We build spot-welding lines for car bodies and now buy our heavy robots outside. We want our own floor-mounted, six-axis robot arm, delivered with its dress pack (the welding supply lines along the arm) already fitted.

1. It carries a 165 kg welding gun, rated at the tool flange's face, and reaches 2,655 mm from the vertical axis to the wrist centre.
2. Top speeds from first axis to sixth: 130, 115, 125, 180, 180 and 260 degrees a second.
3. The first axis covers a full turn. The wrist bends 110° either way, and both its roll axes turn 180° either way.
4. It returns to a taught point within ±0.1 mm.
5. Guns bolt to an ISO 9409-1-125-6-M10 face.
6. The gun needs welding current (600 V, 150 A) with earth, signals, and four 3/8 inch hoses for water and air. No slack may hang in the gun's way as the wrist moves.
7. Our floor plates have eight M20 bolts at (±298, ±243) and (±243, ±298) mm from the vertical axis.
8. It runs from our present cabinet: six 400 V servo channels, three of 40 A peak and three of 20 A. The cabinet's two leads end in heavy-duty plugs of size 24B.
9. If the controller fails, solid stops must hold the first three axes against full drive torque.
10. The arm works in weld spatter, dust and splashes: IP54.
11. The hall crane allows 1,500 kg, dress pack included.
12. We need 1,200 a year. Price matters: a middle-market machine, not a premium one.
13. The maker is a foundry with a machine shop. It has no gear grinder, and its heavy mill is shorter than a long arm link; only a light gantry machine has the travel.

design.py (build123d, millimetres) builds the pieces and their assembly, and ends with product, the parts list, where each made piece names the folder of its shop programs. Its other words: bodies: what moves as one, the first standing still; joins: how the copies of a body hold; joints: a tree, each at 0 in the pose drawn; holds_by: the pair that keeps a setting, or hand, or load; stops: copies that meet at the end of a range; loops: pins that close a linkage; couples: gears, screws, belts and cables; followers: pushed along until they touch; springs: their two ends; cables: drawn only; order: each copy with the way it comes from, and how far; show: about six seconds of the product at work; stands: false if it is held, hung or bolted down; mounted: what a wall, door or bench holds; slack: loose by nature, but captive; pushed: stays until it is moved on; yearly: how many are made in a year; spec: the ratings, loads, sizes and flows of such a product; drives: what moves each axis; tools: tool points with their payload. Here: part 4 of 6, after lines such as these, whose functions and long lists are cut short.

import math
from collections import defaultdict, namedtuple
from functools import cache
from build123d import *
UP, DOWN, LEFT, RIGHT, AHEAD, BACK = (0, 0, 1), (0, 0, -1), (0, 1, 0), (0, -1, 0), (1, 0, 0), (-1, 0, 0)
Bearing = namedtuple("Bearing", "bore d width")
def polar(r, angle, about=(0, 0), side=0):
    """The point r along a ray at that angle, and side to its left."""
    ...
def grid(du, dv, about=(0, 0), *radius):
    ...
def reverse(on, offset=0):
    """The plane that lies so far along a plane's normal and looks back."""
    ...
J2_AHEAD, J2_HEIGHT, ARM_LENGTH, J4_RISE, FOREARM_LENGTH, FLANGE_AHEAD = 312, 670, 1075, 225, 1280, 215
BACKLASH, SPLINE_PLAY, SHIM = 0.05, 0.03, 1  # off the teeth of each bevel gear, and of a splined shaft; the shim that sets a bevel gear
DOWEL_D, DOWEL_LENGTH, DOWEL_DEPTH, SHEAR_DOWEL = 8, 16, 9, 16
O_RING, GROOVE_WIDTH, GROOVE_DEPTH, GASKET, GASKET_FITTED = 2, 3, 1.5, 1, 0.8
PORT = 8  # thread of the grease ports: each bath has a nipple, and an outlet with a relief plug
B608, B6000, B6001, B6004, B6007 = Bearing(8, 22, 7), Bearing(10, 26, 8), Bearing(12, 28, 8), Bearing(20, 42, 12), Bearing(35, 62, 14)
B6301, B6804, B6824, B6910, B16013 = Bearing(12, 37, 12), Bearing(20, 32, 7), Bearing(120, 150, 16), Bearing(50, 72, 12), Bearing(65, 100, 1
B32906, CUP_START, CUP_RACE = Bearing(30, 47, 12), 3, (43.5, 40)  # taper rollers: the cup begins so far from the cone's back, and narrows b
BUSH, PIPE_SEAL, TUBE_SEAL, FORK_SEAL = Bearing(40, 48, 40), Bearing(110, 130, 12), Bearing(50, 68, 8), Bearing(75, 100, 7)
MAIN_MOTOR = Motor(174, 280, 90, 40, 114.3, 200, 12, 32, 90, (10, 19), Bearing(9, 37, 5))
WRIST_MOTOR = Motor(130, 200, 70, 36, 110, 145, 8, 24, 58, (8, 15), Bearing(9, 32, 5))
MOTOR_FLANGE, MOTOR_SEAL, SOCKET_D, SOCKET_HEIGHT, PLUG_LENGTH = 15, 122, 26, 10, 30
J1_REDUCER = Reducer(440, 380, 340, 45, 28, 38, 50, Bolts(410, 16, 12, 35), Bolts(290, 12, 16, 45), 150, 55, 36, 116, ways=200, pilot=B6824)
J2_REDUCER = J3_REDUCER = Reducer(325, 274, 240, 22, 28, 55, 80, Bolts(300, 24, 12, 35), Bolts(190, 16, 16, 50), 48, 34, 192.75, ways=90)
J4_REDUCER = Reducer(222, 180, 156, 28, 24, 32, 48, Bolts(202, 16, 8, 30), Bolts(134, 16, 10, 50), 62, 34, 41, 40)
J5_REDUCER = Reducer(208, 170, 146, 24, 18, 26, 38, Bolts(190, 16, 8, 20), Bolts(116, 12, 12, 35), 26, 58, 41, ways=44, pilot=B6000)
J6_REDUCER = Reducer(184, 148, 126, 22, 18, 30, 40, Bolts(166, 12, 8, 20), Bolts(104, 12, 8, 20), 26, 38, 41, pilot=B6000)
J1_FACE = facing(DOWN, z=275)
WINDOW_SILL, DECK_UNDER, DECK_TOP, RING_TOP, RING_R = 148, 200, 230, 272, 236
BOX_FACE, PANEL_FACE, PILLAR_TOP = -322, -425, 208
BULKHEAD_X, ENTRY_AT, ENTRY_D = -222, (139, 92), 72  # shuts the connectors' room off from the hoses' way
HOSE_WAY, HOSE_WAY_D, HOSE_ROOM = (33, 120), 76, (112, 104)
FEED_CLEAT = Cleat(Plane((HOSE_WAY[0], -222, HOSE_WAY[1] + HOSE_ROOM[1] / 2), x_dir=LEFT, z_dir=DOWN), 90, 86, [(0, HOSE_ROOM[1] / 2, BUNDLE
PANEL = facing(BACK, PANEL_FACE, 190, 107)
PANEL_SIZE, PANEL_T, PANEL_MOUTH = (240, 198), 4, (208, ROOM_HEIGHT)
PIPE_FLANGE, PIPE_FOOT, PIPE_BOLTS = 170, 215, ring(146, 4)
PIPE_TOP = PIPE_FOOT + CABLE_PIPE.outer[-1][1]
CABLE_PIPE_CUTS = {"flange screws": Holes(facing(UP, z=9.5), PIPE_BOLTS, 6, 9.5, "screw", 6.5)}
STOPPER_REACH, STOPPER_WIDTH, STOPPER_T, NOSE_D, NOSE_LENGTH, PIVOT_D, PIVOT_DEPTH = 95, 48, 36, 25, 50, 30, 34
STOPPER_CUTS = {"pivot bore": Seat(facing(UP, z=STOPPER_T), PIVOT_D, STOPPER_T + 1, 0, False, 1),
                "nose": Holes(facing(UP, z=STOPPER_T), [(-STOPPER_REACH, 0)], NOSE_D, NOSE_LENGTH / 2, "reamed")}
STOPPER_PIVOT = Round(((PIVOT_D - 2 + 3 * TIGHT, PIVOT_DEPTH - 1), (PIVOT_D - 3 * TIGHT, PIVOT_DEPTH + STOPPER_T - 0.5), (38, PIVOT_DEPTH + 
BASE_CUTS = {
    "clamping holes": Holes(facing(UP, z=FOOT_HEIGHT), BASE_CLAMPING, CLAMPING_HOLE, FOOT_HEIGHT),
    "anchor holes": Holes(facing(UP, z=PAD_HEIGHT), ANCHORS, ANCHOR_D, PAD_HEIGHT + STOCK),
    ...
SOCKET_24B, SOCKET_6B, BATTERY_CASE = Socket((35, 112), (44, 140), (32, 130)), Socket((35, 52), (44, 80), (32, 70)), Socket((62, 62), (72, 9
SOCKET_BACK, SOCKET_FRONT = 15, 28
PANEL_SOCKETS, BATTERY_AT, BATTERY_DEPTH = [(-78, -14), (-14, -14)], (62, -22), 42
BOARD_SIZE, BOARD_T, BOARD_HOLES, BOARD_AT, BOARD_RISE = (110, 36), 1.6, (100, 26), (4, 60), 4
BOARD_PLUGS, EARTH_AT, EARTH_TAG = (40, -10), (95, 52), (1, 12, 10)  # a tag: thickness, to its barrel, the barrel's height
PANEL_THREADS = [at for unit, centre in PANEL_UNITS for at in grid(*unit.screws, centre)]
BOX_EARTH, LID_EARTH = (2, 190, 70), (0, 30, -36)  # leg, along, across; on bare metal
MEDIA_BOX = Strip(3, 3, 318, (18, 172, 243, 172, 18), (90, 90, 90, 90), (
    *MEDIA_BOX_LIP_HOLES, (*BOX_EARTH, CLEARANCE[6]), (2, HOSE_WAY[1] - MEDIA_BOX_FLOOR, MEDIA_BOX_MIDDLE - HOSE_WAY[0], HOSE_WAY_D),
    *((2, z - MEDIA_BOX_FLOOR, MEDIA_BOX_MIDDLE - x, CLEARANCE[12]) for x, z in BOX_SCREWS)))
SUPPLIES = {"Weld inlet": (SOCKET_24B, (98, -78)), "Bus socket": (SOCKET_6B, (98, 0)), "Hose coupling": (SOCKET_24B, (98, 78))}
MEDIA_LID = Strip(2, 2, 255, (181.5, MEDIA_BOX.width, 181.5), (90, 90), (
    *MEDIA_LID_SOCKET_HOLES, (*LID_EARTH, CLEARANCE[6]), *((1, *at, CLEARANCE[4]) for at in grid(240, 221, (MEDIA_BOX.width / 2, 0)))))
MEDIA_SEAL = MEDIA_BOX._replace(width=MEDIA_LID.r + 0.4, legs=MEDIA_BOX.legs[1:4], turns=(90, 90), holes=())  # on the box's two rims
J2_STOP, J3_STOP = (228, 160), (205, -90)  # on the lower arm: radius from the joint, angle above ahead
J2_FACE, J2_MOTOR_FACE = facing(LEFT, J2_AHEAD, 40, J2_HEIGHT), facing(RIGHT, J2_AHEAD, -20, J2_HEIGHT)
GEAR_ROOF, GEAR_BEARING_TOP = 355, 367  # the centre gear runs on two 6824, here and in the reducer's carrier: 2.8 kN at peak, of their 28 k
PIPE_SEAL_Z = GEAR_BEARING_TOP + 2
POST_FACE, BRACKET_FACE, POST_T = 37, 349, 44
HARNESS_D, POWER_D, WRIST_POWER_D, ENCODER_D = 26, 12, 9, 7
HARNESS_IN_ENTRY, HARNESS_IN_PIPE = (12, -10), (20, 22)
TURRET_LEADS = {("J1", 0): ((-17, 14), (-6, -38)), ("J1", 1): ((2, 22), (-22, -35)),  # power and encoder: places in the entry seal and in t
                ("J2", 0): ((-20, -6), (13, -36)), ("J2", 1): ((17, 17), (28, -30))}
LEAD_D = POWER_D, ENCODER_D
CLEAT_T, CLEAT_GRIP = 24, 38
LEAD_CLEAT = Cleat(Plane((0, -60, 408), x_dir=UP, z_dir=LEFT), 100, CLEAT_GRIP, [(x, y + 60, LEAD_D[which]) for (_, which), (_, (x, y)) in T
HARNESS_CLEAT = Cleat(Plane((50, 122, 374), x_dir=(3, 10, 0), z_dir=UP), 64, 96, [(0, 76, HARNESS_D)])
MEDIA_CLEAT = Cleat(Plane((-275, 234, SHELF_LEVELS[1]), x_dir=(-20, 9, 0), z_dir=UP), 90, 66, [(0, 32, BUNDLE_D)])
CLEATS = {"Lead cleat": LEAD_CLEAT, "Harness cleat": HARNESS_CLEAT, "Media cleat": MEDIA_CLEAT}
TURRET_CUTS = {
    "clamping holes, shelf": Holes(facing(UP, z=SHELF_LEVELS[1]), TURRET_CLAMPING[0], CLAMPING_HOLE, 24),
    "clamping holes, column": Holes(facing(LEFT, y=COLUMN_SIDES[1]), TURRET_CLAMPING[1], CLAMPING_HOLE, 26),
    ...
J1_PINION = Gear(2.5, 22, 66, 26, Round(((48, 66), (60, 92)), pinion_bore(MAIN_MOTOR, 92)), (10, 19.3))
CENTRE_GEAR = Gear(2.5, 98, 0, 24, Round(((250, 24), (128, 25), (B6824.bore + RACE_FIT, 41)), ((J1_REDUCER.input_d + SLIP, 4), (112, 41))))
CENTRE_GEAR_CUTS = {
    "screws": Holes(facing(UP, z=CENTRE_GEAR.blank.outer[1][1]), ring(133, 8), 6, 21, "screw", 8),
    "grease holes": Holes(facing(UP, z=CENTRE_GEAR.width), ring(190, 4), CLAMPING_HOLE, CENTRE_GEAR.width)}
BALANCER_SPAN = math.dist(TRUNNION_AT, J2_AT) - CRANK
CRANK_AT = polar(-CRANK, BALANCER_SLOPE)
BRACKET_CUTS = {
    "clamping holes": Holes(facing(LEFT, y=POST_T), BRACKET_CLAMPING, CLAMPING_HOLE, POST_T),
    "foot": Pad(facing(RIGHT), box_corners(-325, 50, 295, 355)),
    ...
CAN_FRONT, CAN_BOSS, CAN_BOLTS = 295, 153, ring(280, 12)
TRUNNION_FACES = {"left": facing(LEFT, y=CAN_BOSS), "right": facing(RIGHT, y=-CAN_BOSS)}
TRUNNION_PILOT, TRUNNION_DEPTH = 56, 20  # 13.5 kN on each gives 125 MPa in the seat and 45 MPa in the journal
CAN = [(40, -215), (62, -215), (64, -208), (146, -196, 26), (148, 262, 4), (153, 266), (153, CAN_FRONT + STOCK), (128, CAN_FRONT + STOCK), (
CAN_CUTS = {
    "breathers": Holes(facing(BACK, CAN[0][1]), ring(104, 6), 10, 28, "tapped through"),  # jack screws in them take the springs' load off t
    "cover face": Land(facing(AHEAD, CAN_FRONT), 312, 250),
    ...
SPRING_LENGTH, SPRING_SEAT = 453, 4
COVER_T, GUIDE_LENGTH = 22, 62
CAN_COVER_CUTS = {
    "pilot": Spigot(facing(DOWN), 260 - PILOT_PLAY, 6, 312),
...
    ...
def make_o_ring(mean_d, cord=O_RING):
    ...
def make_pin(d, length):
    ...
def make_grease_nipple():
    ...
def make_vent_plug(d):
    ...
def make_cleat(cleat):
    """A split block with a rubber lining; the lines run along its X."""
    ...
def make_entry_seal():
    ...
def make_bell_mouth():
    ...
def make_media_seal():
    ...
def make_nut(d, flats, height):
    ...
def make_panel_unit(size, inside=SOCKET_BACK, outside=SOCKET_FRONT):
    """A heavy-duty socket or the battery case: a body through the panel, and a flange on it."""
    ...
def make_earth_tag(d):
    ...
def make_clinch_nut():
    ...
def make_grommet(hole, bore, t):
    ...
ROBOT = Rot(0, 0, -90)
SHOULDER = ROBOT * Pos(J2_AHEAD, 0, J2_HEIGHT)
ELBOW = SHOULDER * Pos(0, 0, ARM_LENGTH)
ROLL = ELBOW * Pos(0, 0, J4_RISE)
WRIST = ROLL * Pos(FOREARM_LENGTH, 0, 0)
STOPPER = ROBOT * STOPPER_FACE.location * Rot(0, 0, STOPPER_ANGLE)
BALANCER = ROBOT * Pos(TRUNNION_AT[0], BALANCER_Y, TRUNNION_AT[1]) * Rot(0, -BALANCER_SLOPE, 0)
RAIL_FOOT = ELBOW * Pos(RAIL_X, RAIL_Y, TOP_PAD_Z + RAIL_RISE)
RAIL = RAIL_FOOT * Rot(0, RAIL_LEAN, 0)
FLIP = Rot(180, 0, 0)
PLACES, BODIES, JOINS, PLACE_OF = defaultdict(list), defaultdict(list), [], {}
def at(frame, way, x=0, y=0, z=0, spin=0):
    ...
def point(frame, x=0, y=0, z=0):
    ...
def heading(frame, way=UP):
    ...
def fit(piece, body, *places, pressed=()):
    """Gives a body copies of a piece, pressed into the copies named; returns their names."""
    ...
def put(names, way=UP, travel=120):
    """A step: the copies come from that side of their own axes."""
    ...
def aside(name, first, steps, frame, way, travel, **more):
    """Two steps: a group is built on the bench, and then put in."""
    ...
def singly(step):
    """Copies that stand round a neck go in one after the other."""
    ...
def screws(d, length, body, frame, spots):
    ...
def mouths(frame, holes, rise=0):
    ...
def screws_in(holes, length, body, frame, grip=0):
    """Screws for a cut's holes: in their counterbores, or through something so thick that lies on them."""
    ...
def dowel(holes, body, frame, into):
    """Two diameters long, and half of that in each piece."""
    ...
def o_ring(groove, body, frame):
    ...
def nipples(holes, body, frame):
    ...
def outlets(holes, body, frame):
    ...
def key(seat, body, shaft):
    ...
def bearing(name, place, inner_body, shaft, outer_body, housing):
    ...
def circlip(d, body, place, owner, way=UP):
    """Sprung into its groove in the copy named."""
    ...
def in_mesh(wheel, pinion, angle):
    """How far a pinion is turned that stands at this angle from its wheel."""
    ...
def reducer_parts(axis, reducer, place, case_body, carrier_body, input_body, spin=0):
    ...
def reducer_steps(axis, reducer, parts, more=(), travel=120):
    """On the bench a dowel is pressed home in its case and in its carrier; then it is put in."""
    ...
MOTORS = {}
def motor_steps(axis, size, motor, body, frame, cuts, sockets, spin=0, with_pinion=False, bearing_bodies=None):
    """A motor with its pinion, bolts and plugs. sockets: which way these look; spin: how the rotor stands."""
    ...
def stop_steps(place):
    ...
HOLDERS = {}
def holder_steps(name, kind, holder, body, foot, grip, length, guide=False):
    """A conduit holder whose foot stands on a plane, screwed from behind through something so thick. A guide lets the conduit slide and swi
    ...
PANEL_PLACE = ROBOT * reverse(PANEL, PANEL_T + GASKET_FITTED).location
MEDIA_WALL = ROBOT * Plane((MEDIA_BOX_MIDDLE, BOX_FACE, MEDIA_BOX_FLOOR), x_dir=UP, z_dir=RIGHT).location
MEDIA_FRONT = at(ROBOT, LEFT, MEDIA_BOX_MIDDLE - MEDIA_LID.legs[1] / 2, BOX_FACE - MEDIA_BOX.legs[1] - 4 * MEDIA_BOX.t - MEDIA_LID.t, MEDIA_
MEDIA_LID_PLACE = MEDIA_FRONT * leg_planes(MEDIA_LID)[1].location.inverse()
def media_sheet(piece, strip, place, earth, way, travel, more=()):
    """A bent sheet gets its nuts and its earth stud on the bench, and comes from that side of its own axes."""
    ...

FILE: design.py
def base_steps():
    base = fit("Base", "base", ROBOT)
    panel = fit("Connector panel", "base", PANEL_PLACE)
    outside, board_holes = PANEL_PLACE * FLIP, grid(*BOARD_HOLES, BOARD_AT)
    box = MEDIA_WALL * leg_planes(MEDIA_BOX)[2].location.inverse()
    seals = [put(fit("Rim seal", "base", box * leg_planes(MEDIA_BOX)[1].location * Pos(0, side * (MEDIA_BOX.width + MEDIA_SEAL.width) / 2)), (0, side, 0), 10) for side in (-1, 1)]
    JOINS.extend([*step["put"], "Media box-1", "glue"] for step in seals)
    supplies = [(name, unit, MEDIA_LID_PLACE * Pos(*centre) * Rot(0, 0, 90) * FLIP) for name, (unit, centre) in SUPPLIES.items()]
    return [
        {"put": base},
        *(o_ring(BASE_CUTS[groove], "base", ROBOT) for groove in ("pipe groove", "J1 carrier groove")),
        put(fit("Cable pipe", "base", at(ROBOT, UP, z=PIPE_FOOT))),
        screws_in(CABLE_PIPE_CUTS["flange screws"], 10, "base", at(ROBOT, UP, z=PIPE_FOOT)),
        outlets(BASE_CUTS["grease outlet"], "base", ROBOT),
        put(fit("Bell mouth", "base", at(ROBOT, DOWN, z=DECK_UNDER), pressed=base), UP, 20),
        put(fit("Entry seal", "base", at(ROBOT, AHEAD, BULKHEAD_X, *ENTRY_AT), pressed=base), DOWN, 240),
        put(fit("Earth tag", "base", *mouths(ROBOT, BASE_CUTS["earth screw"])), UP, 220),
        screws_in(BASE_CUTS["earth screw"], 8, "base", ROBOT, EARTH_TAG[0]),
        *aside("swing stopper", fit("Swing stopper", "swing stopper", STOPPER), [
            put(fit("Stopper nose", "swing stopper", *mouths(STOPPER, STOPPER_CUTS["nose"], -NOSE_LENGTH / 2), pressed=["Swing stopper-1"]), UP, 30)], ROBOT, UP, 60),
        put(fit("Stopper pivot", "base", STOPPER * Pos(0, 0, -STOPPER_PIVOT.outer[0][1]), pressed=base)),
        put(fit("Panel gasket", "base", ROBOT * PANEL.location)),
        *aside("panel", panel, [
            put(fit("Board stand-off", "base", *[PANEL_PLACE * Pos(*uv) for uv in board_holes], pressed=panel), DOWN, 15),
            put(fit("Panel socket", "base", *[outside * Pos(u, -v) for u, v in PANEL_SOCKETS])),
            put(fit("Battery case", "base", outside * Pos(BATTERY_AT[0], -BATTERY_AT[1]))),
            screws(4, 10, "base", outside * Pos(0, 0, 5), [(u, -v) for u, v in PANEL_THREADS]),
            put(fit("Earth tag", "base", PANEL_PLACE * Pos(*EARTH_AT, PANEL_T))),
            screws(4, 5, "base", PANEL_PLACE * Pos(0, 0, PANEL_T + EARTH_TAG[0]), [EARTH_AT]),
            put(fit("Battery board", "base", PANEL_PLACE * Pos(*BOARD_AT, PANEL_T + BOARD_RISE))),
            screws(3, 6, "base", PANEL_PLACE * Pos(0, 0, PANEL_T + BOARD_RISE + BOARD_T), board_holes)], ROBOT, BACK, 90),
        screws_in(BASE_CUTS["panel screws"], 12, "base", ROBOT, PANEL_T + GASKET_FITTED),
        *media_sheet("Media box", MEDIA_BOX, box, BOX_EARTH, DOWN, 120, seals),
        screws_in(BASE_CUTS["media box screws"], 20, "base", ROBOT, MEDIA_BOX.t),
        put(fit("Grommet", "base", at(ROBOT, RIGHT, HOSE_WAY[0], BOX_FACE, HOSE_WAY[1])), UP, 10),
        put(fit("Feed cleat", "base", ROBOT * FEED_CLEAT.on.location), AHEAD, 120),
        screws_in(BASE_CUTS["feed cleat"], 50, "base", ROBOT, CLEAT_GRIP),
        *media_sheet("Media lid", MEDIA_LID, MEDIA_LID_PLACE, LID_EARTH, AHEAD, 220),
        screws(4, 8, "base", MEDIA_FRONT * FLIP, [hole[1:3] for hole in MEDIA_LID.holes if hole[0] == 1]),
        *(step for name, unit, place in supplies for step in (put(fit(name, "base", place), UP, 30), screws(4, 10, "base", place * Pos(0, 0, 5), grid(*unit.screws))))]


def turret_steps():
    turret = fit("Turret", "turret", ROBOT)
    gear = at(ROBOT, UP, z=J1_FACE.origin.Z + J1_REDUCER.stub - CENTRE_GEAR.blank.inner[0][1])
    return [
        *aside("turret", turret, [
            put(fit("Pipe seal", "turret", at(ROBOT, UP, z=PIPE_SEAL_Z), pressed=turret), DOWN),
            *reducer_steps("J1", J1_REDUCER, reducer_parts("J1", J1_REDUCER, ROBOT * J1_FACE.location, "turret", "base", "centre gear"), [
                put(fit("Centre gear", "centre gear", gear)),
                screws_in(CENTRE_GEAR_CUTS["screws"], 25, "centre gear", gear),
                put(bearing("6824", at(ROBOT, DOWN, z=GEAR_BEARING_TOP), "centre gear", ["Centre gear-1"], "turret", ()), DOWN)]),
            screws_in(case_holes(J1_REDUCER), J1_REDUCER.case_bolts.length, "turret", ROBOT * J1_FACE.location)], ROBOT, UP, 200),
        screws_in(BASE_CUTS["J1 carrier bolts"], J1_REDUCER.out_bolts.length, "base", ROBOT),
        *(nipples(TURRET_CUTS[f"{axis} grease inlet"], "turret", ROBOT) for axis in ("J1", "J2")),
        put(fit("Bell mouth", "base", at(ROBOT, UP, z=PIPE_TOP), pressed=["Cable pipe-1"]), UP, 20),
        *(step for name, cleat in CLEATS.items()
          for step in (put(fit(name, "turret", ROBOT * cleat.on.location), UP, 20), screws_in(TURRET_CUTS[name.lower()], 50, "turret", ROBOT, CLEAT_GRIP))),
        *motor_steps("J1", "Main", MAIN_MOTOR, "turret", ROBOT, TURRET_CUTS, 180, -in_mesh(CENTRE_GEAR, J1_PINION, -90), True),
        *reducer_steps("J2", J2_REDUCER, reducer_parts("J2", J2_REDUCER, ROBOT * J2_FACE.location, "turret", "lower arm", "J2 rotor")),
        screws_in(case_holes(J2_REDUCER), J2_REDUCER.case_bolts.length, "turret", ROBOT * J2_FACE.location),
        *motor_steps("J2", "Main", MAIN_MOTOR, "turret", ROBOT, TURRET_CUTS, 180)]


def boot_plane(inside, outside):
    return Plane((Vector(inside) + Vector(outside)) / 2, z_dir=Vector(outside) - Vector(inside)).offset(-HARNESS_BOOT.width / 2)


def lower_arm_steps():
    arm = fit("Lower arm", "lower arm", SHOULDER)
    return [
        *aside("lower arm", arm, [
            *(dowel(ARM_CUTS[f"{axis} stop dowel"], "lower arm", SHOULDER, arm) for axis in ("J2", "J3")),
            *(o_ring(ARM_CUTS[f"{axis} carrier groove"], "lower arm", SHOULDER) for axis in ("J2", "J3")),
            *(put(fit("Harness boot", "lower arm", SHOULDER * boot_plane(*way).location, pressed=arm), UP, 90) for way in (HARNESS_IN[::-1], HARNESS_OUT)),
            *(outlets(ARM_CUTS[f"{axis} grease outlets"], "lower arm", SHOULDER) for axis in ("J2", "J3")),
            put(fit("Window cover", "lower arm", *[SHOULDER * on.location for on in ARM_WINDOWS])),
            *(screws_in(ARM_CUTS[f"{end} window screws"], 12, "lower arm", SHOULDER, COVER_SHEET) for end in ("lower", "upper")),
            *stop_steps(SHOULDER * J2_STOP_FACE.location * Rot(0, 0, J2_STOP[1])),
            *stop_steps(SHOULDER * J3_STOP_FACE.location * Rot(0, 0, J3_STOP[1]))], ROBOT, LEFT, 150),
        screws_in(ARM_CUTS["J2 carrier bolts"], J2_REDUCER.out_bolts.length, "lower arm", SHOULDER)]


BALANCER_SPRINGS = "Inner", "Middle", "Outer"


def balancer_steps():
    # The can is closed under a press; its springs go in at their fitted length
    lid, piston_place = at(BALANCER, AHEAD, CAN_FRONT), at(BALANCER, AHEAD, PISTON_X)
    eye_place, bracket_place = at(BALANCER, LEFT, BALANCER_SPAN), ROBOT * Pos(0, BRACKET_FACE, 0)
    cover, eye, bracket = fit("Balancer cover", "can", lid), fit("Rod eye", "rod", eye_place), fit("Balancer bracket", "turret", bracket_place)
    return [
        put(fit("Bush", "turret", ROBOT * reverse(TURRET_CUTS["post face"].on).location, pressed=["Turret-1"]), DOWN),
        *aside("balancer", fit("Piston", "rod", piston_place), [
            put(fit("Balancer rod", "rod", piston_place * Pos(0, 0, ROD_SEAT))),
            screws(20, 40, "rod", piston_place * FLIP, [(0, 0)]),
            *(put(fit(f"{name} spring", "can", piston_place * Pos(0, 0, PISTON_T - SPRING_SEAT)), UP, ROD_LENGTH) for name in BALANCER_SPRINGS),
            *aside("balancer cover", cover, [
                put(fit("Bush", "can", lid * Pos(0, 0, COVER_T - BUSH.width), pressed=cover)),
                put(fit("Bush", "can", lid * Pos(0, 0, -GUIDE_LENGTH), pressed=cover), DOWN)], lid, UP, 200),
            put(fit("Balancer can", "can", BALANCER), BACK, 500),
            screws_in(CAN_COVER_CUTS["bolts"], 35, "can", lid),
            screws_in(CAN_COVER_CUTS["clamping holes"], 20, "can", lid),
            put(fit("Can plug", "can", at(BALANCER, AHEAD, CAN[0][1]), pressed=["Balancer can-1"]), DOWN),
            put(fit("Rod stud", "rod", at(eye_place, AHEAD, 28 - EYE_REACH))),
            *aside("rod eye", eye, [put(fit("Bush", "rod", eye_place * Pos(0, 0, -BUSH.width / 2), pressed=eye))], BALANCER, AHEAD, 40),
            put(fit("Breather", "can", *mouths(BALANCER, CAN_CUTS["breathers"])), UP, 12),
            *(put(fit("Trunnion pin", "can", BALANCER * on.offset(-TRUNNION_DEPTH).location, pressed=["Balancer can-1"])) for on in TRUNNION_FACES.values())],
            ROBOT, LEFT, 350, turn={"at": point(BALANCER), "axis": heading(ROBOT, RIGHT), "angle": 16}),
        dowel(TURRET_CUTS["bracket dowels"], "turret", ROBOT, ["Turret-1"]),
        *aside("balancer bracket", bracket, [put(fit("Bush", "turret", bracket_place * reverse(BRACKET_CUTS["post face"].on).location, pressed=bracket), DOWN)], ROBOT, LEFT, 80),
        screws_in(BRACKET_CUTS["bolts"], 50, "turret", bracket_place),
        put(fit("Crank pin", "lower arm", at(SHOULDER, LEFT, CRANK_AT[0], EAR_OUTSIDE - 2 * EAR_T - EAR_GAP, CRANK_AT[1]), pressed=["Lower arm-1"]))]


JUNCTION_LID = at(ELBOW, RIGHT, y=JUNCTION_FACE - GASKET_FITTED - JUNCTION_COVER_T)


def elbow_steps():
    housing = fit("Elbow housing", "forearm", ELBOW)
    return [
        *aside("elbow", housing, [
            *reducer_steps("J3", J3_REDUCER, reducer_parts("J3", J3_REDUCER, ELBOW * J3_FACE.location, "forearm", "lower arm", "J3 rotor")),
            screws_in(case_holes(J3_REDUCER), J3_REDUCER.case_bolts.length, "forearm", ELBOW * J3_FACE.location)], ROBOT, RIGHT, 150),
        screws_in(ARM_CUTS["J3 carrier bolts"], J3_REDUCER.out_bolts.length, "lower arm", SHOULDER),
        put(fit("Head cover", "lower arm", SHOULDER * ARM_CUTS["cover screws"].on.location)),
        screws_in(ARM_CUTS["cover screws"], 12, "lower arm", SHOULDER, COVER_SHEET),
        *motor_steps("J3", "Main", MAIN_MOTOR, "forearm", ELBOW, ELBOW_CUTS, 0),
        *(nipples(ELBOW_CUTS[port], "forearm", ELBOW) for port in ("J3 grease inlet", "gear room inlet")),
        outlets(ELBOW_CUTS["gear room outlet"], "forearm", ELBOW),
        put(fit("Harness grommet", "forearm", at(ELBOW, LEFT, JUNCTION_INLET[0], JUNCTION_LEFT - JUNCTION_FLOOR, JUNCTION_INLET[1])), UP, 15),
        put(fit("Junction gasket", "forearm", at(ELBOW, RIGHT, y=JUNCTION_FACE))),
        put(fit("Junction cover", "forearm", JUNCTION_LID * Pos(0, 0, -JUNCTION_COVER_T))),
        screws_in(ELBOW_CUTS["junction screws"], 12, "forearm", ELBOW, GASKET_FITTED + JUNCTION_COVER_T),
        put(fit("Junction socket", "forearm", *[JUNCTION_LID * Pos(*uv) for uv in JUNCTION_COVER_CUTS["sockets"].at]), UP, 20),
        *(put(fit(plug, "forearm", *[JUNCTION_LID * Pos(*uv, OUTLET_HEIGHT) for uv in spots]), UP, 15)
          for plug, spots in (("Motor plug", POWER_OUTLETS.values()), ("Signal plug", [*ENCODER_OUTLETS.values(), *SIGNAL_OUTLETS])))]


def forearm_steps():
    def station(x):
        return at(ROLL, AHEAD, x)

    def welded_sleeve(axis, x, tube, blank):
        JOINS.append([f"{axis} sleeve-1", f"{axis} tube-1", "weld"])
        return put(fit(f"{axis} sleeve", f"{axis} tube", station(x + tube.outer[-1][1] - blank.inner[0][1])))

    forearm = fit("Forearm", "forearm", ROLL)
    tubes = [fit(f"{axis} tube", f"{axis} tube", station(x)) for axis, x in (("J4", J4_TUBE_X), ("J5", J5_TUBE_X), ("J6", J6_TUBE_X))]
    wheels = [fit(f"{axis} wheel", f"{axis} tube", station(x), pressed=tube) for axis, x, tube in zip(MOTOR_ANGLES, (J4_WHEEL_X, J5_WHEEL_X, J6_WHEEL_X), tubes)]
    bush = station(J6_TUBE_X + STEADY_Z)
    rings = fit("Steady ring", "J5 tube", *[bush * Pos(0, 0, z + STEADY_RING.width / 2) for z in STEADY_GROOVES], pressed=[*tubes[1], "Steady bush-1"])
    collars = fit("Steady collar", "J6 tube", *[station(J6_TUBE_X + z) for z in STEADY_COLLARS_Z], pressed=tubes[2])
    pairs = zip(MOTOR_ANGLES.items(), (J4_WHEEL, J5_WHEEL, J6_WHEEL), (J4_PINION, J5_PINION, J6_PINION), (-90, 180, 180),
                (None, ("J5 motor bearing", "forearm"), ("J6 front bearing", "J6 rear bearing")))
    return [
        o_ring(ELBOW_CUTS["forearm groove"], "forearm", ELBOW),
        dowel(ELBOW_CUTS["forearm dowel"], "forearm", ELBOW, ["Elbow housing-1"]),
        *aside("forearm", forearm, [
            *aside("J4 tube", tubes[0], [
                put(fit("J4 support ring", "J4 tube", station(ROOT_END + B6910.width)), DOWN),
                put(bearing("6910", station(ROOT_END), "J4 tube", tubes[0], "forearm", forearm), DOWN)], ROLL, BACK, 820),
            put(fit("Bearing retainer", "forearm", station(ROOT_END - RETAINER.width)), DOWN),
            screws_in(FOREARM_CUTS["retainer screws"], 16, "forearm", ROLL, RETAINER.width),
            put(fit("Tube seal", "forearm", station(SEAL_FACE - TUBE_SEAL.width - 1), pressed=forearm)),
            *(key(seat, "J4 tube", tubes[0]) for seat in J4_TUBE_KEYS), put(wheels[0], DOWN),
            *aside("J5 tube", tubes[1], [welded_sleeve("J5", J5_TUBE_X, J5_TUBE, J5_SLEEVE)], ROLL, AHEAD, 860),
            put(fit("J5 support ring", "J5 tube", station(J5_BEARING_X + B6007.width)), DOWN),
            put(bearing("6007", station(J5_BEARING_X), "J5 tube", tubes[1], "J4 tube", wheels[0]), DOWN),
            circlip(B6007.d, "J4 tube", station(J5_BEARING_X) * FLIP, wheels[0]),
            key(J5_TUBE_KEYS[0], "J5 tube", tubes[1]), put(wheels[1], DOWN),
            *aside("J6 tube", tubes[2], [
                put(collars[1:], UP, 420),
                welded_sleeve("J6", J6_TUBE_X, J6_TUBE, J6_SLEEVE),
                *aside("steady bush", fit("Steady bush", "J5 tube", bush), [put(rings[:1], DOWN, 10), put(rings[1:], UP, 10)], ROLL, BACK, 560),
                put(collars[:1], DOWN, 540),
                key(J6_TUBE_KEYS[0], "J6 tube", tubes[2]), put(wheels[2], DOWN),
                put(bearing("6804", station(J6_TUBE_X), "J6 tube", tubes[2], "forearm", ["Elbow housing-1"]), DOWN)], ROLL, BACK, 1000)], ROLL, AHEAD, 130),
        *singly(put(fit("Root washer", "forearm", *mouths(ROLL, FOREARM_CUTS["root bolts"])), UP, 10)),
        *singly(screws_in(FOREARM_CUTS["root bolts"], 45, "forearm", ROLL, ROOT_WASHER.width)),
        nipples(FOREARM_CUTS["grease inlet"], "forearm", ROLL), outlets(FOREARM_CUTS["grease outlet"], "forearm", ROLL),
        *(step for (axis, angle), wheel, pinion, sockets, carriers in pairs
          for step in motor_steps(axis, "Wrist", WRIST_MOTOR, "forearm", ELBOW, ELBOW_CUTS, sockets, in_mesh(wheel, pinion, angle), True, carriers)),
        *reducer_steps("J4", J4_REDUCER, reducer_parts("J4", J4_REDUCER, ROLL * J4_FACE.location, "forearm", "wrist", "J4 tube"), travel=230),
        screws_in(case_holes(J4_REDUCER), J4_REDUCER.case_bolts.length, "forearm", ROLL * J4_FACE.location)]

def wrist_steps():
    body, housing = fit("Wrist body", "wrist", WRIST), fit("Tilting housing", "hand", WRIST)
    spin, wheel_spin = 180 / MITRE_GEAR.teeth, 180 / BEVEL_WHEEL.teeth
    cross = fit("Cross shaft", "cross shaft", at(WRIST, LEFT, y=MITRE_GEAR.front, spin=spin))
    hollow = fit("Pinion shaft", "J5 tube", at(WRIST, BACK))
    stub = fit("Mitre shaft", "J6 tube", at(WRIST, BACK, -MITRE_GEAR.front))
    (front, rear), tail = PINION_BEARINGS, -PINION_SHAFT.outer[-1][1]
    *reducer, gear = reducer_parts("J5", J5_REDUCER, WRIST * J5_FACE.location, "wrist", "hand", "bevel wheel", wheel_spin)
    plate_place = WRIST * reverse(PLATE_SEAT, 1).location
    plate, wheel_bearing = fit("Input plate", "wrist", plate_place), plate_place * Pos(0, 0, INPUT_PLATE.inner[0][1] - B6004.width)
    return [
        *aside("wrist body", body, [
            o_ring(WRIST_BODY_CUTS["J4 carrier groove"], "wrist", WRIST),
            put(bearing("6301", at(WRIST, LEFT, y=CROSS_BEARING_Y), "cross shaft", cross, "wrist", body)),
            circlip(B6301.d, "wrist", WRIST * WRIST_BODY_CUTS["circlip groove"].on.location, body),
            *aside("cross shaft", cross, [
                key(CROSS_SHAFT_KEYS[0], "cross shaft", cross),
                put(fit("Mitre gear", "cross shaft", at(WRIST, LEFT, spin=spin), pressed=cross), DOWN),
                put(fit("Mitre spacer", "cross shaft", at(WRIST, LEFT, y=MITRE_GEAR.back)))], WRIST, RIGHT, 210),
            *aside("pinion shafts", hollow, [
                put(fit("Pinion shim", "J5 tube", at(WRIST, BACK, -BEVEL_PINION.back))),
                put(bearing("32906", at(WRIST, BACK, -front), "J5 tube", hollow, "wrist", body)),
                put(fit("Cup spacer", "wrist", at(WRIST, BACK, -front - B32906.width))),
                put(bearing("32906", at(WRIST, AHEAD, -rear), "J5 tube", hollow, "wrist", body), DOWN),
                put(fit("Pinion shim", "J5 tube", at(WRIST, BACK, -rear))),
                circlip(B32906.bore, "J5 tube", at(WRIST, BACK, -PINION_CLIP), hollow),
                put(fit("Needle bearing", "J5 tube", at(WRIST, AHEAD, tail), pressed=hollow), DOWN),
                *aside("mitre shaft", stub, [
                    put(fit("Needle cage", "needle bearing", at(WRIST, BACK, -BEVEL_PINION.front - 0.2)), DOWN),
                    put(fit("Mitre washer", "J6 tube", at(WRIST, BACK, -MITRE_GEAR.back)), DOWN),
                    key(MITRE_SHAFT_KEYS[0], "J6 tube", stub),
                    put(fit("Mitre gear", "J6 tube", at(WRIST, BACK), pressed=stub), DOWN)], WRIST, AHEAD, 180),
                put(fit("Thrust washer", "J6 tube", at(WRIST, BACK, tail))),
                put(fit("E-clip", "J6 tube", at(WRIST, BACK, -MITRE_GEAR.front - CLIP_Z)), BACK, 20)], WRIST, BACK, 270),
            put(fit("Bearing sleeve", "wrist", at(WRIST, BACK, NECK_BEARING)), UP, 170)], WRIST, AHEAD, 180),
        *singly(screws_in(WRIST_BODY_CUTS["J4 carrier bolts"], J4_REDUCER.out_bolts.length, "wrist", WRIST)),
        nipples(WRIST_BODY_CUTS["grease inlet"], "wrist", WRIST),
        *aside("tilting housing", housing, [
            put(bearing("16013", at(WRIST, LEFT, y=FORK_BEARING_Y), "wrist", ["Wrist body-1"], "hand", ()), DOWN, 30),  # its inner ring is pressed home through the open gear room
            put(fit("Fork seal", "hand", at(WRIST, LEFT, y=FORK_BOSS), pressed=housing), DOWN, 30),
            outlets(TILTING_CUTS["grease outlet"], "hand", WRIST),
            *(dowel(TILTING_CUTS[holes], "hand", WRIST, housing) for holes in ("cheek dowels", "block dowels", "cover dowels"))], WRIST, LEFT, 220),
        *aside("input plate", plate, [  # the reducer's input gear comes loose with it
            put(bearing("6004", wheel_bearing, "bevel wheel", [gear], "wrist", plate), DOWN),
            circlip(B6004.d, "wrist", wheel_bearing * FLIP, plate),
            put([gear]),
            put(fit("Wheel shim", "bevel wheel", at(WRIST, RIGHT, y=-BEVEL_WHEEL.back)), DOWN),
            key(WHEEL_KEY, "bevel wheel", [gear]),
            put(fit("Bevel wheel", "bevel wheel", at(WRIST, RIGHT, spin=wheel_spin), pressed=[gear]), DOWN)], WRIST, RIGHT, 100),
        screws_in(INPUT_PLATE_CUTS["screws"], 12, "wrist", plate_place),
        *reducer_steps("J5", J5_REDUCER, reducer),
        screws_in(case_holes(J5_REDUCER), J5_REDUCER.case_bolts.length, "wrist", WRIST * J5_FACE.location)]


def hand_steps():
    cheek = fit("Wrist cheek", "hand", WRIST)
    side, flange_place = WRIST * Pos(0, IDLER_Y, 0), at(WRIST, AHEAD, FLANGE_AHEAD - FLANGE_T)
    block, idler = fit("Idler block", "hand", side), fit("Idler shaft", "idler", at(side, AHEAD, MITRE_GEAR.front))
    flange, cover = fit("Tool flange", "flange", flange_place), at(WRIST, LEFT, y=FORK_OUTSIDE + GASKET_FITTED)
    spin, toe = 180 / J6_GEAR.teeth, at(side, LEFT, y=-bevel_blank(MITRE_GEAR)[0][1])
    *reducer, gear = reducer_parts("J6", J6_REDUCER, WRIST * J6_FACE.location, "hand", "flange", "J6 gear", spin)
    return [
        *aside("cheek", cheek, [
            o_ring(CHEEK_CUTS["J5 carrier groove"], "hand", WRIST),
            outlets(CHEEK_CUTS["grease outlets"], "hand", WRIST)], WRIST, RIGHT, 60),
        screws_in(CHEEK_CUTS["J5 carrier bolts"], J5_REDUCER.out_bolts.length, "hand", WRIST),
        screws_in(CHEEK_CUTS["lug bolts"], 45, "hand", WRIST),
        put(fit("Mitre spacer", "cross shaft", at(WRIST, LEFT, y=CROSS_BEARING_Y + B6301.width))),
        key(CROSS_SHAFT_KEYS[1], "cross shaft", ["Cross shaft-1"]),
        put(fit("Mitre gear", "cross shaft", at(side, RIGHT, spin=-180 / MITRE_GEAR.teeth)), DOWN),
        put(fit("Mitre sleeve", "cross shaft", toe)),
        put(fit("Mitre nut", "cross shaft", toe * Pos(0, 0, MITRE_SLEEVE_LENGTH))),
        *aside("idler", block, [
            put(bearing("6001", at(side, AHEAD, IDLER_BLOCK[0]), "idler", idler, "hand", block), DOWN), put(idler),
            put(bearing("6001", at(side, BACK, IDLER_BLOCK[1]), "idler", idler, "hand", block), DOWN),
            put(fit("Idler shim", "idler", at(side, AHEAD, MITRE_GEAR.back)), DOWN),
            put(fit("Idler shim", "idler", at(side, AHEAD, IDLER_BLOCK[1]))),
            *(key(seat, "idler", idler) for seat in IDLER_SHAFT_KEYS),
            put(fit("Mitre gear", "idler", at(side, AHEAD), pressed=idler), DOWN),
            put(fit("Idler pinion", "idler", at(side, AHEAD, IDLER_BLOCK[1] + SHIM), pressed=idler))], WRIST, LEFT, 80),
        screws_in(IDLER_BLOCK_CUTS["screws"], 40, "hand", side),
        put(bearing("608", at(WRIST, LEFT, y=MITRE_GEAR.front + CROSS_THREAD.end), "cross shaft", ["Cross shaft-1"], "hand", ())),
        put(fit("Side gasket", "hand", at(WRIST, LEFT, y=FORK_OUTSIDE))),
        put(fit("Side cover", "hand", cover)),
        screws_in(SIDE_COVER_CUTS["screws"], 12, "hand", cover),
        nipples(SIDE_COVER_CUTS["grease inlet"], "hand", cover),
        *aside("J6 input", [gear], [  # the reducer's input gear comes loose with it
            put(fit("J6 gear", "J6 gear", at(WRIST, AHEAD, J6_FACE.origin.X - J6_REDUCER.stub, spin=spin), pressed=[gear]), DOWN),
            put(bearing("6000", at(WRIST, BACK, DRUM_FLOOR), "J6 gear", [gear], "hand", ()))], WRIST, AHEAD, 60),
        *reducer_steps("J6", J6_REDUCER, reducer, travel=70),
        screws_in(case_holes(J6_REDUCER), J6_REDUCER.case_bolts.length, "hand", WRIST * J6_FACE.location),
        put(flange, UP, 30),
        screws_in(TOOL_FLANGE_CUTS["carrier bolts"], J6_REDUCER.out_bolts.length, "flange", flange_place)]


RETURN_SPRING_SEATS = [at(RAIL, AHEAD, CARRIAGE_X + BLOCK_LENGTH / 2, y, RAIL_T + z) for y, z in GUIDES]


def retractor_steps():
    plate = fit("Rail plate", "forearm", RAIL)
    front, rear, carriage = (RAIL * Pos(x, 0, RAIL_T) for x in (FRONT_BLOCK_X, REAR_BLOCK_X, CARRIAGE_X))
    under, outrigger = at(RAIL, DOWN, z=-PLATE_T), at(RAIL, UP, OUTRIGGER_X, OUTRIGGER_START, -OUTRIGGER.t, -90)
    shell = Plane((0, RAIL_WIDTH / 2 + RAIL_SHELL.t, 0), x_dir=UP, z_dir=RIGHT).location
    seat = Pos(0, 0, COLLAR_SEAT)
    return [
        put(fit("Rail bracket", "forearm", RAIL_FOOT)),
        screws_in(RAIL_BRACKET_CUTS["bolts"], 55, "forearm", RAIL_FOOT),
        *aside("retractor", plate, [
            put(fit("Connector tray", "forearm", RAIL * Pos(0, 0, -PLATE_T)), DOWN),
            screws(8, 20, "forearm", under, [(x, -y) for x, y in TRAY_SCREWS]),
            *holder_steps("elbow collar", "Collar", COLLAR, "forearm", at(RAIL, DOWN, *ELBOW_COLLAR_AT, -PLATE_T, 90), PLATE_T, 20),
            put(fit("Rear block", "forearm", rear)),
            put(fit("Guide rod", "forearm", *mouths(rear, REAR_BLOCK_CUTS["guide seats"], 0.1 - GUIDE_SEAT)), UP, 30),
            *aside("carriage", fit("Carriage", "carriage", carriage), [
                *(put(fit("Ball bush", "carriage", *[at(carriage, BACK, depth - BLOCK_LENGTH / 2, *yz) for yz in GUIDES], pressed=["Carriage-1"]), UP, 70)
                  for depth in (2 * BALL_BUSH.width, BALL_BUSH.width)),
                *holder_steps("sliding collar", "Collar", COLLAR, "carriage", carriage * seat, 40, 50)], RAIL, AHEAD, 620),
            put(fit("Stop pin", "forearm", *mouths(RAIL, RAIL_CUTS["stop pin"], -DOWEL_LENGTH / 2 + 0.5), pressed=plate)),
            put(fit("Return spring", "forearm", *RETURN_SPRING_SEATS), UP, 560),
            *aside("front block", fit("Front block", "forearm", front),
                   holder_steps("front collar", "Collar", COLLAR, "forearm", front * seat, 40, 50, guide=True), RAIL, AHEAD, 60),
            screws_in(RAIL_CUTS["block screws"], 25, "forearm", RAIL),
            *(put(fit("Rail shell", "forearm", at(RAIL, UP, RAIL_MIDDLE, spin=spin) * shell), LEFT, SHELL_LENGTH) for spin in (0, 180)),
            *(screws_in(RAIL_CUTS[f"{side} shell screws"], 10, "forearm", RAIL, RAIL_SHELL.t) for side in ("left", "right")),
            put(fit("Rail bearer", "forearm", RAIL), DOWN),
            screws(8, 40, "forearm", at(RAIL, DOWN, z=-BEARER_T), [(x, -y) for x, y in BEARER_SCREWS]),
            put(fit("Outrigger", "forearm", outrigger), DOWN),
            screws(8, 25, "forearm", at(RAIL, DOWN, z=-OUTRIGGER.t), [(OUTRIGGER_X, y) for y in OUTRIGGER_SCREWS]),
            *holder_steps("loop collar", "Collar", COLLAR, "forearm",
                          at(outrigger * leg_planes(OUTRIGGER)[2].location, UP, OUTRIGGER.holes[-1][1], 0, OUTRIGGER.t, 90), OUTRIGGER.t, 20),
            put(fit("Weld socket", "forearm", RAIL * Pos(*WELD_SOCKET_AT))),
            screws(6, 20, "forearm", at(RAIL, DOWN, *WELD_SOCKET_AT, -PLATE_T), UNIT_FEET),
            put(fit("Signal box", "forearm", at(RAIL, DOWN, *SIGNAL_BOX_AT, -PLATE_T))),
            screws(6, 20, "forearm", RAIL * Pos(*SIGNAL_BOX_AT), UNIT_FEET)], RAIL, UP, 250),
        screws_in(RAIL_CUTS["bracket screws"], 50, "forearm", RAIL)]


PROTECTORS = [(1215, -118, 2238), (1293, -148, 2212), (1368, -178, 2185), (1444, -208, 2158), (1524, -237, 2131), (1614, -261, 2107)]
DANGLING = {}


def dangle(piece, carrier, place, way):
    """A plug that only its cable holds: a body of its own, free to turn about the cable."""
    body = f"{piece.lower()} {len(PLACES[piece]) + 1}"
    DANGLING[body] = carrier, place, way
    return fit(piece, body, place)


def dress_pack_steps():
    steps = [put(fit("Stand-off", "lower arm", *mouths(SHOULDER, ARM_CUTS["stand-off screws"])))]
    reach = STANDOFF.outer[-1][1]
    for name, z in zip(("lower clamp", "upper clamp"), CLAMP_HEIGHTS):
        plate = at(SHOULDER, LEFT, STANDOFF_X, STANDOFF_FACE + reach, z)
        steps += aside(f"{name} plate", fit("Clamp plate", "lower arm", plate),
                       holder_steps(name, "Clamp", CLAMP, "lower arm", at(plate, UP, -CLAMP_REACH, 0, PLATE_T, 90), PLATE_T, 20), plate, UP, 30)
    tail = at(ROBOT, LEFT, TAIL_HOLDER_AT[0], BRACKET_FACE + POST_T, TAIL_HOLDER_AT[1])
    clamp = at(WRIST, AHEAD, FLANGE_CLAMP_X)
    swivel = WRIST * Pos(FLANGE_CLAMP_X + FLANGE_CLAMP_T / 2, WRIST_COLLAR_Y, 0)
    jaws = STALK_CLAMP[2] / 2
    JOINS.extend([["Flange clamp-1", "Tool flange-1", "clamp"], ["Stalk clamp-1", "Stalk-1", "clamp"]])
    rings = [ROBOT * Plane(here, z_dir=Vector(after) - Vector(before)).location
             for before, here, after in zip([PROTECTORS[0], *PROTECTORS], PROTECTORS, [*PROTECTORS[1:], point(ROBOT.inverse() * swivel, -80, 0, jaws + COLLAR.foot)])]
    return [
        *steps,
        screws_in(ARM_CUTS["stand-off screws"], 130, "lower arm", SHOULDER, reach + PLATE_T),
        *aside("tail plate", fit("Tail plate", "turret", tail), holder_steps("tail collar", "Collar", COLLAR, "turret", tail * Pos(0, 0, PLATE_T), PLATE_T, 20), tail, UP, 30),
        screws_in(BRACKET_CUTS["holder plate screws"], 20, "turret", ROBOT * Pos(0, BRACKET_FACE, 0), PLATE_T),
        *retractor_steps(),
        put(fit("Flange clamp", "flange", clamp), UP, 40),
        screws_in(FLANGE_CLAMP_CUTS["pinch screw"], 45, "flange", clamp),
        put(fit("Stalk", "flange", *mouths(clamp, FLANGE_CLAMP_CUTS["stalk"], -STALK_STUD)), UP, 40),
        put(fit("Cross pin", "flange", *mouths(clamp, FLANGE_CLAMP_CUTS["cross pin"], -CROSS_PIN.width - 0.5), pressed=["Flange clamp-1", "Stalk-1"]), UP, 30),
        put(fit("Stalk clamp", "flange", swivel), RIGHT, 90),
        screws_in(STALK_CLAMP_CUTS["pinch screws"], 50, "flange", swivel),
        *holder_steps("wrist collar", "Collar", COLLAR, "flange", swivel * Pos(0, 0, jaws), 2 * jaws, 90),
        {"put": [name for k, place in enumerate(rings) for name in fit("Protector ring", "forearm" if k < 4 else "flange", place)], "from": [0, 0, 1], "travel": 5},
        put(fit("Hose fitting", "flange", *[ROBOT * Pos(*TOOL_LINES[line][-1]) for line in HOSES]), AHEAD, 30),
        put(fit("Earth lug", "flange", ROBOT * Pos(*TOOL_LINES["earth"][-1])), AHEAD, 30),
        *(put(dangle(piece, "flange", ROBOT * Pos(*TOOL_LINES[line][-1]), AHEAD), AHEAD, 30) for line, piece in PLUGS.items())]


# The dress pack's lines: diameter, look, and place in the bundle.
LINES = {"weld": (20, "black rubber", (0, 0)), "signal": (11, "black rubber", polar(17, 150)), "earth": (6, "#7fc24a plastic", polar(15, 90)),
         "blue": (14, "#1c3f9e plastic", polar(18, 30)), "green": (14, "#11793a plastic", polar(18, -30)),
         "red": (14, "#b3141f plastic", polar(18, -90)), "black": (14, "black plastic", polar(18, -150))}
HOSES, PLUGS = ("blue", "green", "red", "black"), {"weld": "Weld plug", "signal": "Tool plug"}
LINE_SOURCES = {"weld": ("Weld inlet", 18), "earth": ("Weld inlet", -36), "signal": ("Bus socket", 0), **{hose: ("Hose coupling", 28 * k - 42) for k, hose in enumerate(HOSES)}}
TOOL_LINES = {  # as they hang from the wrist collar
    "weld": [(2075, -283, 2072), (2291, -285, 2056)],
    "signal": [(1974, -305, 2066), (2065, -305, 2014), (2174, -295, 1945), (2291, -290, 1925)],
    "earth": [(1985, -255, 2078), (2101, -262, 1980), (2173, -272, 1888), (2272, -272, 1843), (2425, -272, 1832)],
    "blue": [(1945, -254, 2068), (2046, -265, 1995), (2118, -272, 1900), (2227, -272, 1818), (2424, -272, 1800)],
    "green": [(1935, -258, 2048), (2028, -270, 1967), (2118, -272, 1851), (2226, -272, 1767), (2426, -272, 1746)],
    "red": [(1927, -272, 2025), (2018, -272, 1924), (2099, -272, 1800), (2225, -272, 1714), (2432, -272, 1692)],
    "black": [(1905, -286, 2030), (1990, -278, 1910), (2080, -272, 1765), (2225, -272, 1662), (2438, -272, 1638)]}

ORDER = [*base_steps(), *turret_steps(), *lower_arm_steps(), *balancer_steps(), *elbow_steps(), *forearm_steps(), *wrist_steps(), *hand_steps(), *dress_pack_steps()]


# ================================================================ cable ways, as lists of (body, place, direction) in the robot's own axes
def run(body, corners, radius):
    """Straight from corner to corner, with bends of one radius."""
    corners = [Vector(c) for c in corners]
    ways = [(b - a).normalized() for a, b in zip(corners, corners[1:])]
    stations = [(body, corners[0], ways[0])]
    for corner, before, after in zip(corners[1:], ways, ways[1:]):
        tangent = radius * math.tan(math.radians(before.get_angle(after)) / 2)
        stations += [(body, corner - before * tangent, before), (body, corner + after * tangent, after)]
    return [*stations, (body, corners[-1], ways[-1])]


def drape(first, places, last, body=None):
    """A smooth way from one station to another through free places."""
    line = [first[1], *map(Vector, places), last[1]]
    return [first, *((body or first[0], b, ((b - a).normalized() + (c - b).normalized()).normalized()) for a, b, c in zip(line, line[1:], line[2:])), last]


def station(body, frame, way=UP, x=0, y=0, z=0):
    local = ROBOT.inverse() * frame
    return body, Vector(point(local, x, y, z)), Vector(heading(local, way)).normalized()


def held(name, body, way=1, reach=45):
    """Straight through a holder."""
    return [station(body, HOLDERS[name], (way, 0, 0), way * x) for x in (-reach, reach)]


def plugged(axis, which, body):
    plug = MOTORS[axis]["plugs"][which]
    return body, plug.position, Vector(heading(plug, DOWN))


def cable(d, finish, stations):
    return {"d": d, "finish": finish, "through": [[body, point(ROBOT, *place), heading(ROBOT, way)] for body, place, way in stations]}


def from_panel(socket, rise, in_entry):
    """The corners from the back of a panel socket to the entry seal."""
    start = Vector(point(ROBOT.inverse() * PANEL_PLACE, PANEL_SOCKETS[socket][0], PANEL_SOCKETS[socket][1] + rise, SOCKET_BACK))
    entry = Vector(BULKHEAD_X, ENTRY_AT[0] + in_entry[0], ENTRY_AT[1] + in_entry[1])
    return [start, start + Vector(40, 0, 0), entry - Vector(40, 0, 0), entry]


def through_base(socket, rise, in_entry, in_pipe, d):
    """On through the base, until it turns up toward the cable pipe."""
    *corners, entry = from_panel(socket, rise, in_entry)
    return run("base", [*corners, entry + Vector(70, 0, 0), (*in_pipe, entry.Z), (*in_pipe, PIPE_FOOT)], 3.2 * d)[:-1]


def earth_lead(d, start, tag):
    """From a socket's earth contact into a tag's barrel."""
    _, end, way = station("base", PLACE_OF[tag], UP, 0, -EARTH_TAG[1], EARTH_TAG[2])
    return cable(d, "green-yellow plastic", run("base", [start[1], start[1] + start[2] * 8 * d, end + way * 9 * d, end], 3.1 * d))


def harness():
    ways = [[station("lower arm", SHOULDER, tuple(Vector(b) - Vector(a)), *end) for end in (a, b)] for a, b in (HARNESS_IN, HARNESS_OUT)]
    inlet = station("forearm", ELBOW, RIGHT, JUNCTION_INLET[0], JUNCTION_LEFT + 30, JUNCTION_INLET[1])
    top = station("lower arm", ROBOT, UP, 380, 385, 1730)
    gripped = HARNESS_CLEAT.on.from_local_coords((CLEAT_T / 2, *HARNESS_CLEAT.holes[0][:2]))
    trunk = [*through_base(1, -20, HARNESS_IN_ENTRY, HARNESS_IN_PIPE, HARNESS_D),
             *run("turret", [(*HARNESS_IN_PIPE, PIPE_FOOT), (*HARNESS_IN_PIPE, gripped.Z), gripped], 80)[1:],
             station("turret", ROBOT, (0.35, 1, -0.25), 85, 250, 418), station("turret", ROBOT, (0.6, 0.2, 1), 205, 385, 480),
             station("lower arm", ROBOT, (0.25, 0, 1), 322, 388, 850), *ways[0], *ways[1],
             *drape(top, [(420, 374, 1868), (520, 318, 1942)], station("forearm", ROBOT, (0.45, -1, -0.35), 596, 222, 1940)),
             station("forearm", ROBOT, (0, -0.7, -1), 606, 140, 1860), inlet, ("forearm", inlet[1] + inlet[2] * 46, inlet[2])]
    cables = [cable(HARNESS_D, YELLOW_SLEEVE, trunk), cable(16, YELLOW_SLEEVE, run("base", from_panel(0, -30, HARNESS_IN_ENTRY), 55))]  # and its power cores
    for lead, rise, height, corners in (  # the leads of J1 and J2
            (("J1", 0), 20, 490, [(-120, -42, 540), (-185, -150, 590)]),
            (("J1", 1), 24, 520, [(-140, -42, 620), (-160, -110, 690)]),
            (("J2", 0), -5, 470, [(102, -40, 540), (106, -170, 570), (120, -282, 590)]),
            (("J2", 1), 10, 500, [(104, -40, 590), (106, -200, 610), (150, -320, 620)])):
        d, (in_entry, in_pipe), (_, end, way) = LEAD_D[lead[1]], TURRET_LEADS[lead], plugged(*lead, "turret")
        cables.append(cable(d, "black rubber", through_base(lead[1], rise, in_entry, in_pipe, d)
                            + run("turret", [(*in_pipe, LEAD_CLEAT.on.origin.Z - CLEAT_T / 2), (*in_pipe, height), *corners, end - way * 4 * d, end], 3.1 * d)))
    _, fork, way = trunk[-1]
    for uv in JUNCTION_COVER_CUTS["sockets"].at:  # the harness fans out to the inserts of the cover's sockets
        back = station("forearm", JUNCTION_LID, UP, *uv, -OUTLET_BACK)[1]
        cables.append(cable(ENCODER_D, "black rubber", run("forearm", [fork, fork + way * 24, back - way * 24, back], 3.1 * ENCODER_D)))
    for axis, which, corners in (  # from the junction box to the elbow's motors
            ("J3", 0, [(196, -200), (180, -230, 38)]), ("J3", 1, [(228, -180)]), ("J6", 0, [(196, -185)]), ("J6", 1, [(228, -180), (-80, -200, 110)]),
            ("J5", 0, [(196, -182)]), ("J5", 1, [(228, -170), (-80, -185, 250)]),
            ("J4", 0, [(196, -176), (-140, -175, 120), (-150, 60, 140)]), ("J4", 1, [(228, -190), (-120, -165, 105), (-125, 60, 190)])):
        d, (_, end, way) = (POWER_D if axis == "J3" else WRIST_POWER_D, ENCODER_D)[which], plugged(axis, which, "forearm")
        start = station("forearm", JUNCTION_LID, UP, *(POWER_OUTLETS, ENCODER_OUTLETS)[which][axis], OUTLET_HEIGHT + PLUG_LENGTH)[1]
        corners = [station("", ELBOW, UP, *corner)[1] for corner in ((*corners[0], SOCKET_ROWS[axis]), *corners[1:])]
        cables.append(cable(d, "black rubber", run("forearm", [start, *corners, end - way * 4 * d, end], 3.1 * d)))
    board = PANEL_T + BOARD_RISE + BOARD_T
    supply, sense = [("red plastic", 0), ("black plastic", -2.5)], [("white plastic", -5)]
    for (u, v, depth), across, poles in zip(((*BATTERY_AT, BATTERY_DEPTH), (PANEL_SOCKETS[1][0], 28, SOCKET_BACK)), BOARD_PLUGS, (supply, supply + sense)):  # the battery's leads
        for finish, pole in poles:
            x, y = BOARD_AT[0] + across, BOARD_AT[1] + pole
            corners = [(u, v - pole, depth), (u, v - pole, 60 + pole), (x, y, 60 + pole), (x, y, board)]
            cables.append(cable(2, finish, run("base", [station("", PANEL_PLACE, UP, *c)[1] for c in corners], 10)))
    earth = station("base", PANEL_PLACE, UP, PANEL_SOCKETS[0][0], 36, SOCKET_BACK)
    return [*cables, *(earth_lead(4, earth, f"Earth tag-{k}") for k in (1, 2))]

def supply_of(line):
    """Where a line leaves the back of its socket."""
    unit, offset = LINE_SOURCES[line]
    along, across = SUPPLIES[unit][1]
    return station("base", MEDIA_LID_PLACE, UP, along + offset, across, SOCKET_BACK)


def dress_pack():
    tail, lower, upper = held("tail collar", "turret"), held("lower clamp", "lower arm", -1), held("upper clamp", "lower arm", -1)
    elbow, loop, wrist = held("elbow collar", "forearm"), held("loop collar", "forearm", -1, 36), held("wrist collar", "flange", 1, 36)
    rings = [station(body, PLACE_OF[name]) for body in ("forearm", "flange") for name in BODIES[body] if name.startswith("Protector")]
    start = station("turret", HOLDERS["tail collar"], AHEAD, -175)
    cables = [
        cable(CONDUIT_D, "black rubber", [
            start, *tail, station("turret", ROBOT, (1, 0.06, 0.13), 90, 505, 510), station("lower arm", ROBOT, (0.05, 0, 1), 396, 519, 790), *lower,
            upper[0], *drape(upper[1], [(410, 526, 1730), (468, 516, 1902)], station("forearm", ROBOT, (0.55, -1, 0.33), 590, 370, 2050)), *elbow]),
        cable(CONDUIT_D, "black rubber", [
            *loop, *(station(body, RAIL, (*polar(1, angle - 90), 0), *polar(LOOP_R, angle, LOOP_CENTRE), RAIL_T + COLLAR_SEAT + COLLAR.foot + rise)
                     for body, angle, rise in (("forearm", 270, 6), ("forearm", 180, 14), ("carriage", 90, 0))),
            *held("sliding collar", "carriage"), *held("front collar", "forearm"), *rings, *wrist])]
    for name, (d, finish, (u, v)) in LINES.items():
        supply, x, z, centre = supply_of(name)[1], HOSE_WAY[0] - u, HOSE_WAY[1] - v, (-20 - u, 6 - v)
        feed = run("base", [supply, supply + Vector(30, 0, 0), (x, supply.Y, z), (x, -200, z), (*centre, z + 12), (*centre, PIPE_FOOT)], 3.1 * d)[:-1]
        gripped = [MEDIA_CLEAT.on.from_local_coords((along, u, MEDIA_CLEAT.holes[0][1] + v)) for along in (-80, 135)]
        feed += run("turret", [(*centre, PIPE_FOOT), (*centre, 442 + v), *gripped, (-700 - u, 290 - u, 378 + v),
                               start[1] + Vector(-90 - u, u, v), start[1] + Vector(0, u, v)], 3.1 * d)[1:]
        crossing = drape(station("forearm", HOLDERS["elbow collar"], AHEAD, 45, u, -v),
                         [(655 - u, -140, 2132 + v), (612 - u, -265, 2160 + v), (525 - u, -350 + u, 2228 + v), (420 - u, -450 + u, 2335 + v)],
                         station("forearm", HOLDERS["loop collar"], BACK, 36, u, v))
        free = drape(station("flange", HOLDERS["wrist collar"], AHEAD, 36, u, v), TOOL_LINES[name][:-1], station(f"{PLUGS[name].lower()} 1" if name in PLUGS else "flange", ROBOT, AHEAD, *TOOL_LINES[name][-1]))
        cables += [cable(d, finish, way) for way in (feed, free)]
        if name == "weld":  # it passes its disconnect
            socket = RAIL * Pos(*WELD_SOCKET_AT, 46)
            cables += [cable(d, finish, drape(crossing[0], [(690, -130, 2112), (900, -205, 2112), (1000, -310, 2170)], station("forearm", socket, BACK, 128))),
                       cable(d, finish, drape(station("forearm", socket, BACK, -40), [(520, -440, 2262), (400, -490, 2350)], crossing[-1]))]
        else:
            cables.append(cable(d, finish, crossing))
    for (x, z), d, side in zip(SIGNAL_OUTLETS, (12, 8), (-12, 12)):
        top = station("forearm", RAIL, DOWN, SIGNAL_BOX_AT[0] - 35, SIGNAL_BOX_AT[1] + side, -PLATE_T - 84)
        end = station("forearm", JUNCTION_LID, DOWN, x, z, OUTLET_HEIGHT + PLUG_LENGTH)[1]
        cables.append(cable(d, "black rubber", run("forearm", [top[1], top[1] + top[2] * 60, (end.X, top[1].Y, end.Z), end], 50)))
    return [*cables, *(earth_lead(6, supply_of("earth"), f"Bonding tag-{k}") for k in (1, 2))]


YELLOW, YELLOW_SLEEVE = "#e6e020 paint", "#e6e020 plastic"

if __name__ == "__main__":
    assembly = Compound(children=[
        PLACE_OF["Base-1"] * make_base(),  # Base-1
        PLACE_OF["Connector panel-1"] * make_connector_panel(),  # Connector panel-1
        *[place * make_o_ring(120 + O_RING) for place in PLACES["O-ring 120"]],  # O-ring 120
        PLACE_OF["O-ring 254-1"] * make_o_ring(254 + O_RING),  # O-ring 254-1
        PLACE_OF["Cable pipe-1"] * make_cable_pipe(),  # Cable pipe-1
        *[place * make_pin(DOWEL_D, DOWEL_LENGTH) for place in PLACES["Dowel"]],  # Dowel
        *[place * make_ring(Bearing(3, 4.2, PANEL_T + BOARD_RISE)) for place in PLACES["Board stand-off"]],  # Board stand-off
        *[place * make_panel_unit(SOCKET_24B) for place in PLACES["Panel socket"]],  # Panel socket
        PLACE_OF["Panel gasket-1"] * make_panel_gasket(),  # Panel gasket-1
        PLACE_OF["Entry seal-1"] * make_entry_seal(),  # Entry seal-1
        *[place * make_bell_mouth() for place in PLACES["Bell mouth"]],  # Bell mouth
        PLACE_OF["Swing stopper-1"] * make_swing_stopper(),  # Swing stopper-1
        PLACE_OF["Stopper nose-1"] * make_pin(NOSE_D, NOSE_LENGTH),  # Stopper nose-1
        PLACE_OF["Stopper pivot-1"] * make_shaft(STOPPER_PIVOT),  # Stopper pivot-1
        PLACE_OF["Battery case-1"] * make_panel_unit(BATTERY_CASE, BATTERY_DEPTH, 24),  # Battery case-1
        *[place * make_earth_tag(4) for place in PLACES["Earth tag"]],  # Earth tag
        *[place * make_earth_tag(6) for place in PLACES["Bonding tag"]],  # Bonding tag
        *[place * make_nut(6, 10, 5.2) for place in PLACES["Nut"]],  # Nut
        PLACE_OF["Battery board-1"] * make_battery_board(),  # Battery board-1
        PLACE_OF["Media box-1"] * make_media_box(),  # Media box-1
        *[place * make_clinch_nut() for place in PLACES["Clinch nut"]],  # Clinch nut
        PLACE_OF["Grommet-1"] * make_grommet(HOSE_WAY_D, HOSE_WAY_D - 6, MEDIA_BOX.t),  # Grommet-1
        PLACE_OF["Media lid-1"] * make_media_lid(),  # Media lid-1
        *[place * make_media_seal() for place in PLACES["Rim seal"]],  # Rim seal
        PLACE_OF["Weld inlet-1"] * make_panel_unit(SOCKET_24B),  # Weld inlet-1
        PLACE_OF["Bus socket-1"] * make_panel_unit(SOCKET_6B),  # Bus socket-1
        PLACE_OF["Hose coupling-1"] * make_panel_unit(SOCKET_24B),  # Hose coupling-1
        PLACE_OF["Turret-1"] * make_turret(),  # Turret-1
        PLACE_OF["Pipe seal-1"] * make_ring(PIPE_SEAL, 0.4, 2),  # Pipe seal-1
        PLACE_OF["Lead cleat-1"] * make_cleat(LEAD_CLEAT),  # Lead cleat-1
        PLACE_OF["Harness cleat-1"] * make_cleat(HARNESS_CLEAT),  # Harness cleat-1
        PLACE_OF["Media cleat-1"] * make_cleat(MEDIA_CLEAT),  # Media cleat-1
        PLACE_OF["Feed cleat-1"] * make_cleat(FEED_CLEAT),  # Feed cleat-1
        PLACE_OF["J1 reducer case-1"] * make_reducer_case(J1_REDUCER),  # J1 reducer case-1
        *[place * make_ring(main_bearing(J1_REDUCER)) for place in PLACES["J1 reducer bearing"]],  # J1 reducer bearing
        PLACE_OF["J1 reducer seal-1"] * make_ring(lip_seal(J1_REDUCER)),  # J1 reducer seal-1
        PLACE_OF["J1 reducer O-ring-1"] * make_o_ring(J1_REDUCER.body - 1.6),  # J1 reducer O-ring-1
        PLACE_OF["J1 reducer carrier-1"] * make_reducer_carrier(J1_REDUCER),  # J1 reducer carrier-1
        *[place * make_reducer_disc(J1_REDUCER) for place in PLACES["J1 reducer disc"]],  # J1 reducer disc
        *[place * make_reducer_crank(J1_REDUCER) for place in PLACES["J1 reducer crank"]],  # J1 reducer crank
        PLACE_OF["J1 reducer input-1"] * make_reducer_input(J1_REDUCER),  # J1 reducer input-1
        PLACE_OF["J1 reducer pilot bearing-1"] * make_ring(J1_REDUCER.pilot),  # J1 reducer pilot bearing-1
        PLACE_OF["Centre gear-1"] * make_centre_gear(),  # Centre gear-1
        PLACE_OF["Bearing 6824 inner-1"] * make_inner_ring(B6824),  # Bearing 6824 inner-1
        PLACE_OF["Bearing 6824 outer-1"] * make_outer_ring(B6824),  # Bearing 6824 outer-1
        *[place * make_grease_nipple() for place in PLACES["Grease nipple"]],  # Grease nipple
        *[place * make_vent_plug(PORT) for place in PLACES["Relief plug"]],  # Relief plug
        *[place * make_motor_housing(MAIN_MOTOR) for place in PLACES["Main motor housing"]],  # Main motor housing
        *[place * make_motor_stator(MAIN_MOTOR) for place in PLACES["Main motor stator"]],  # Main motor stator
        *[place * make_motor_brake(MAIN_MOTOR) for place in PLACES["Main motor brake"]],  # Main motor brake
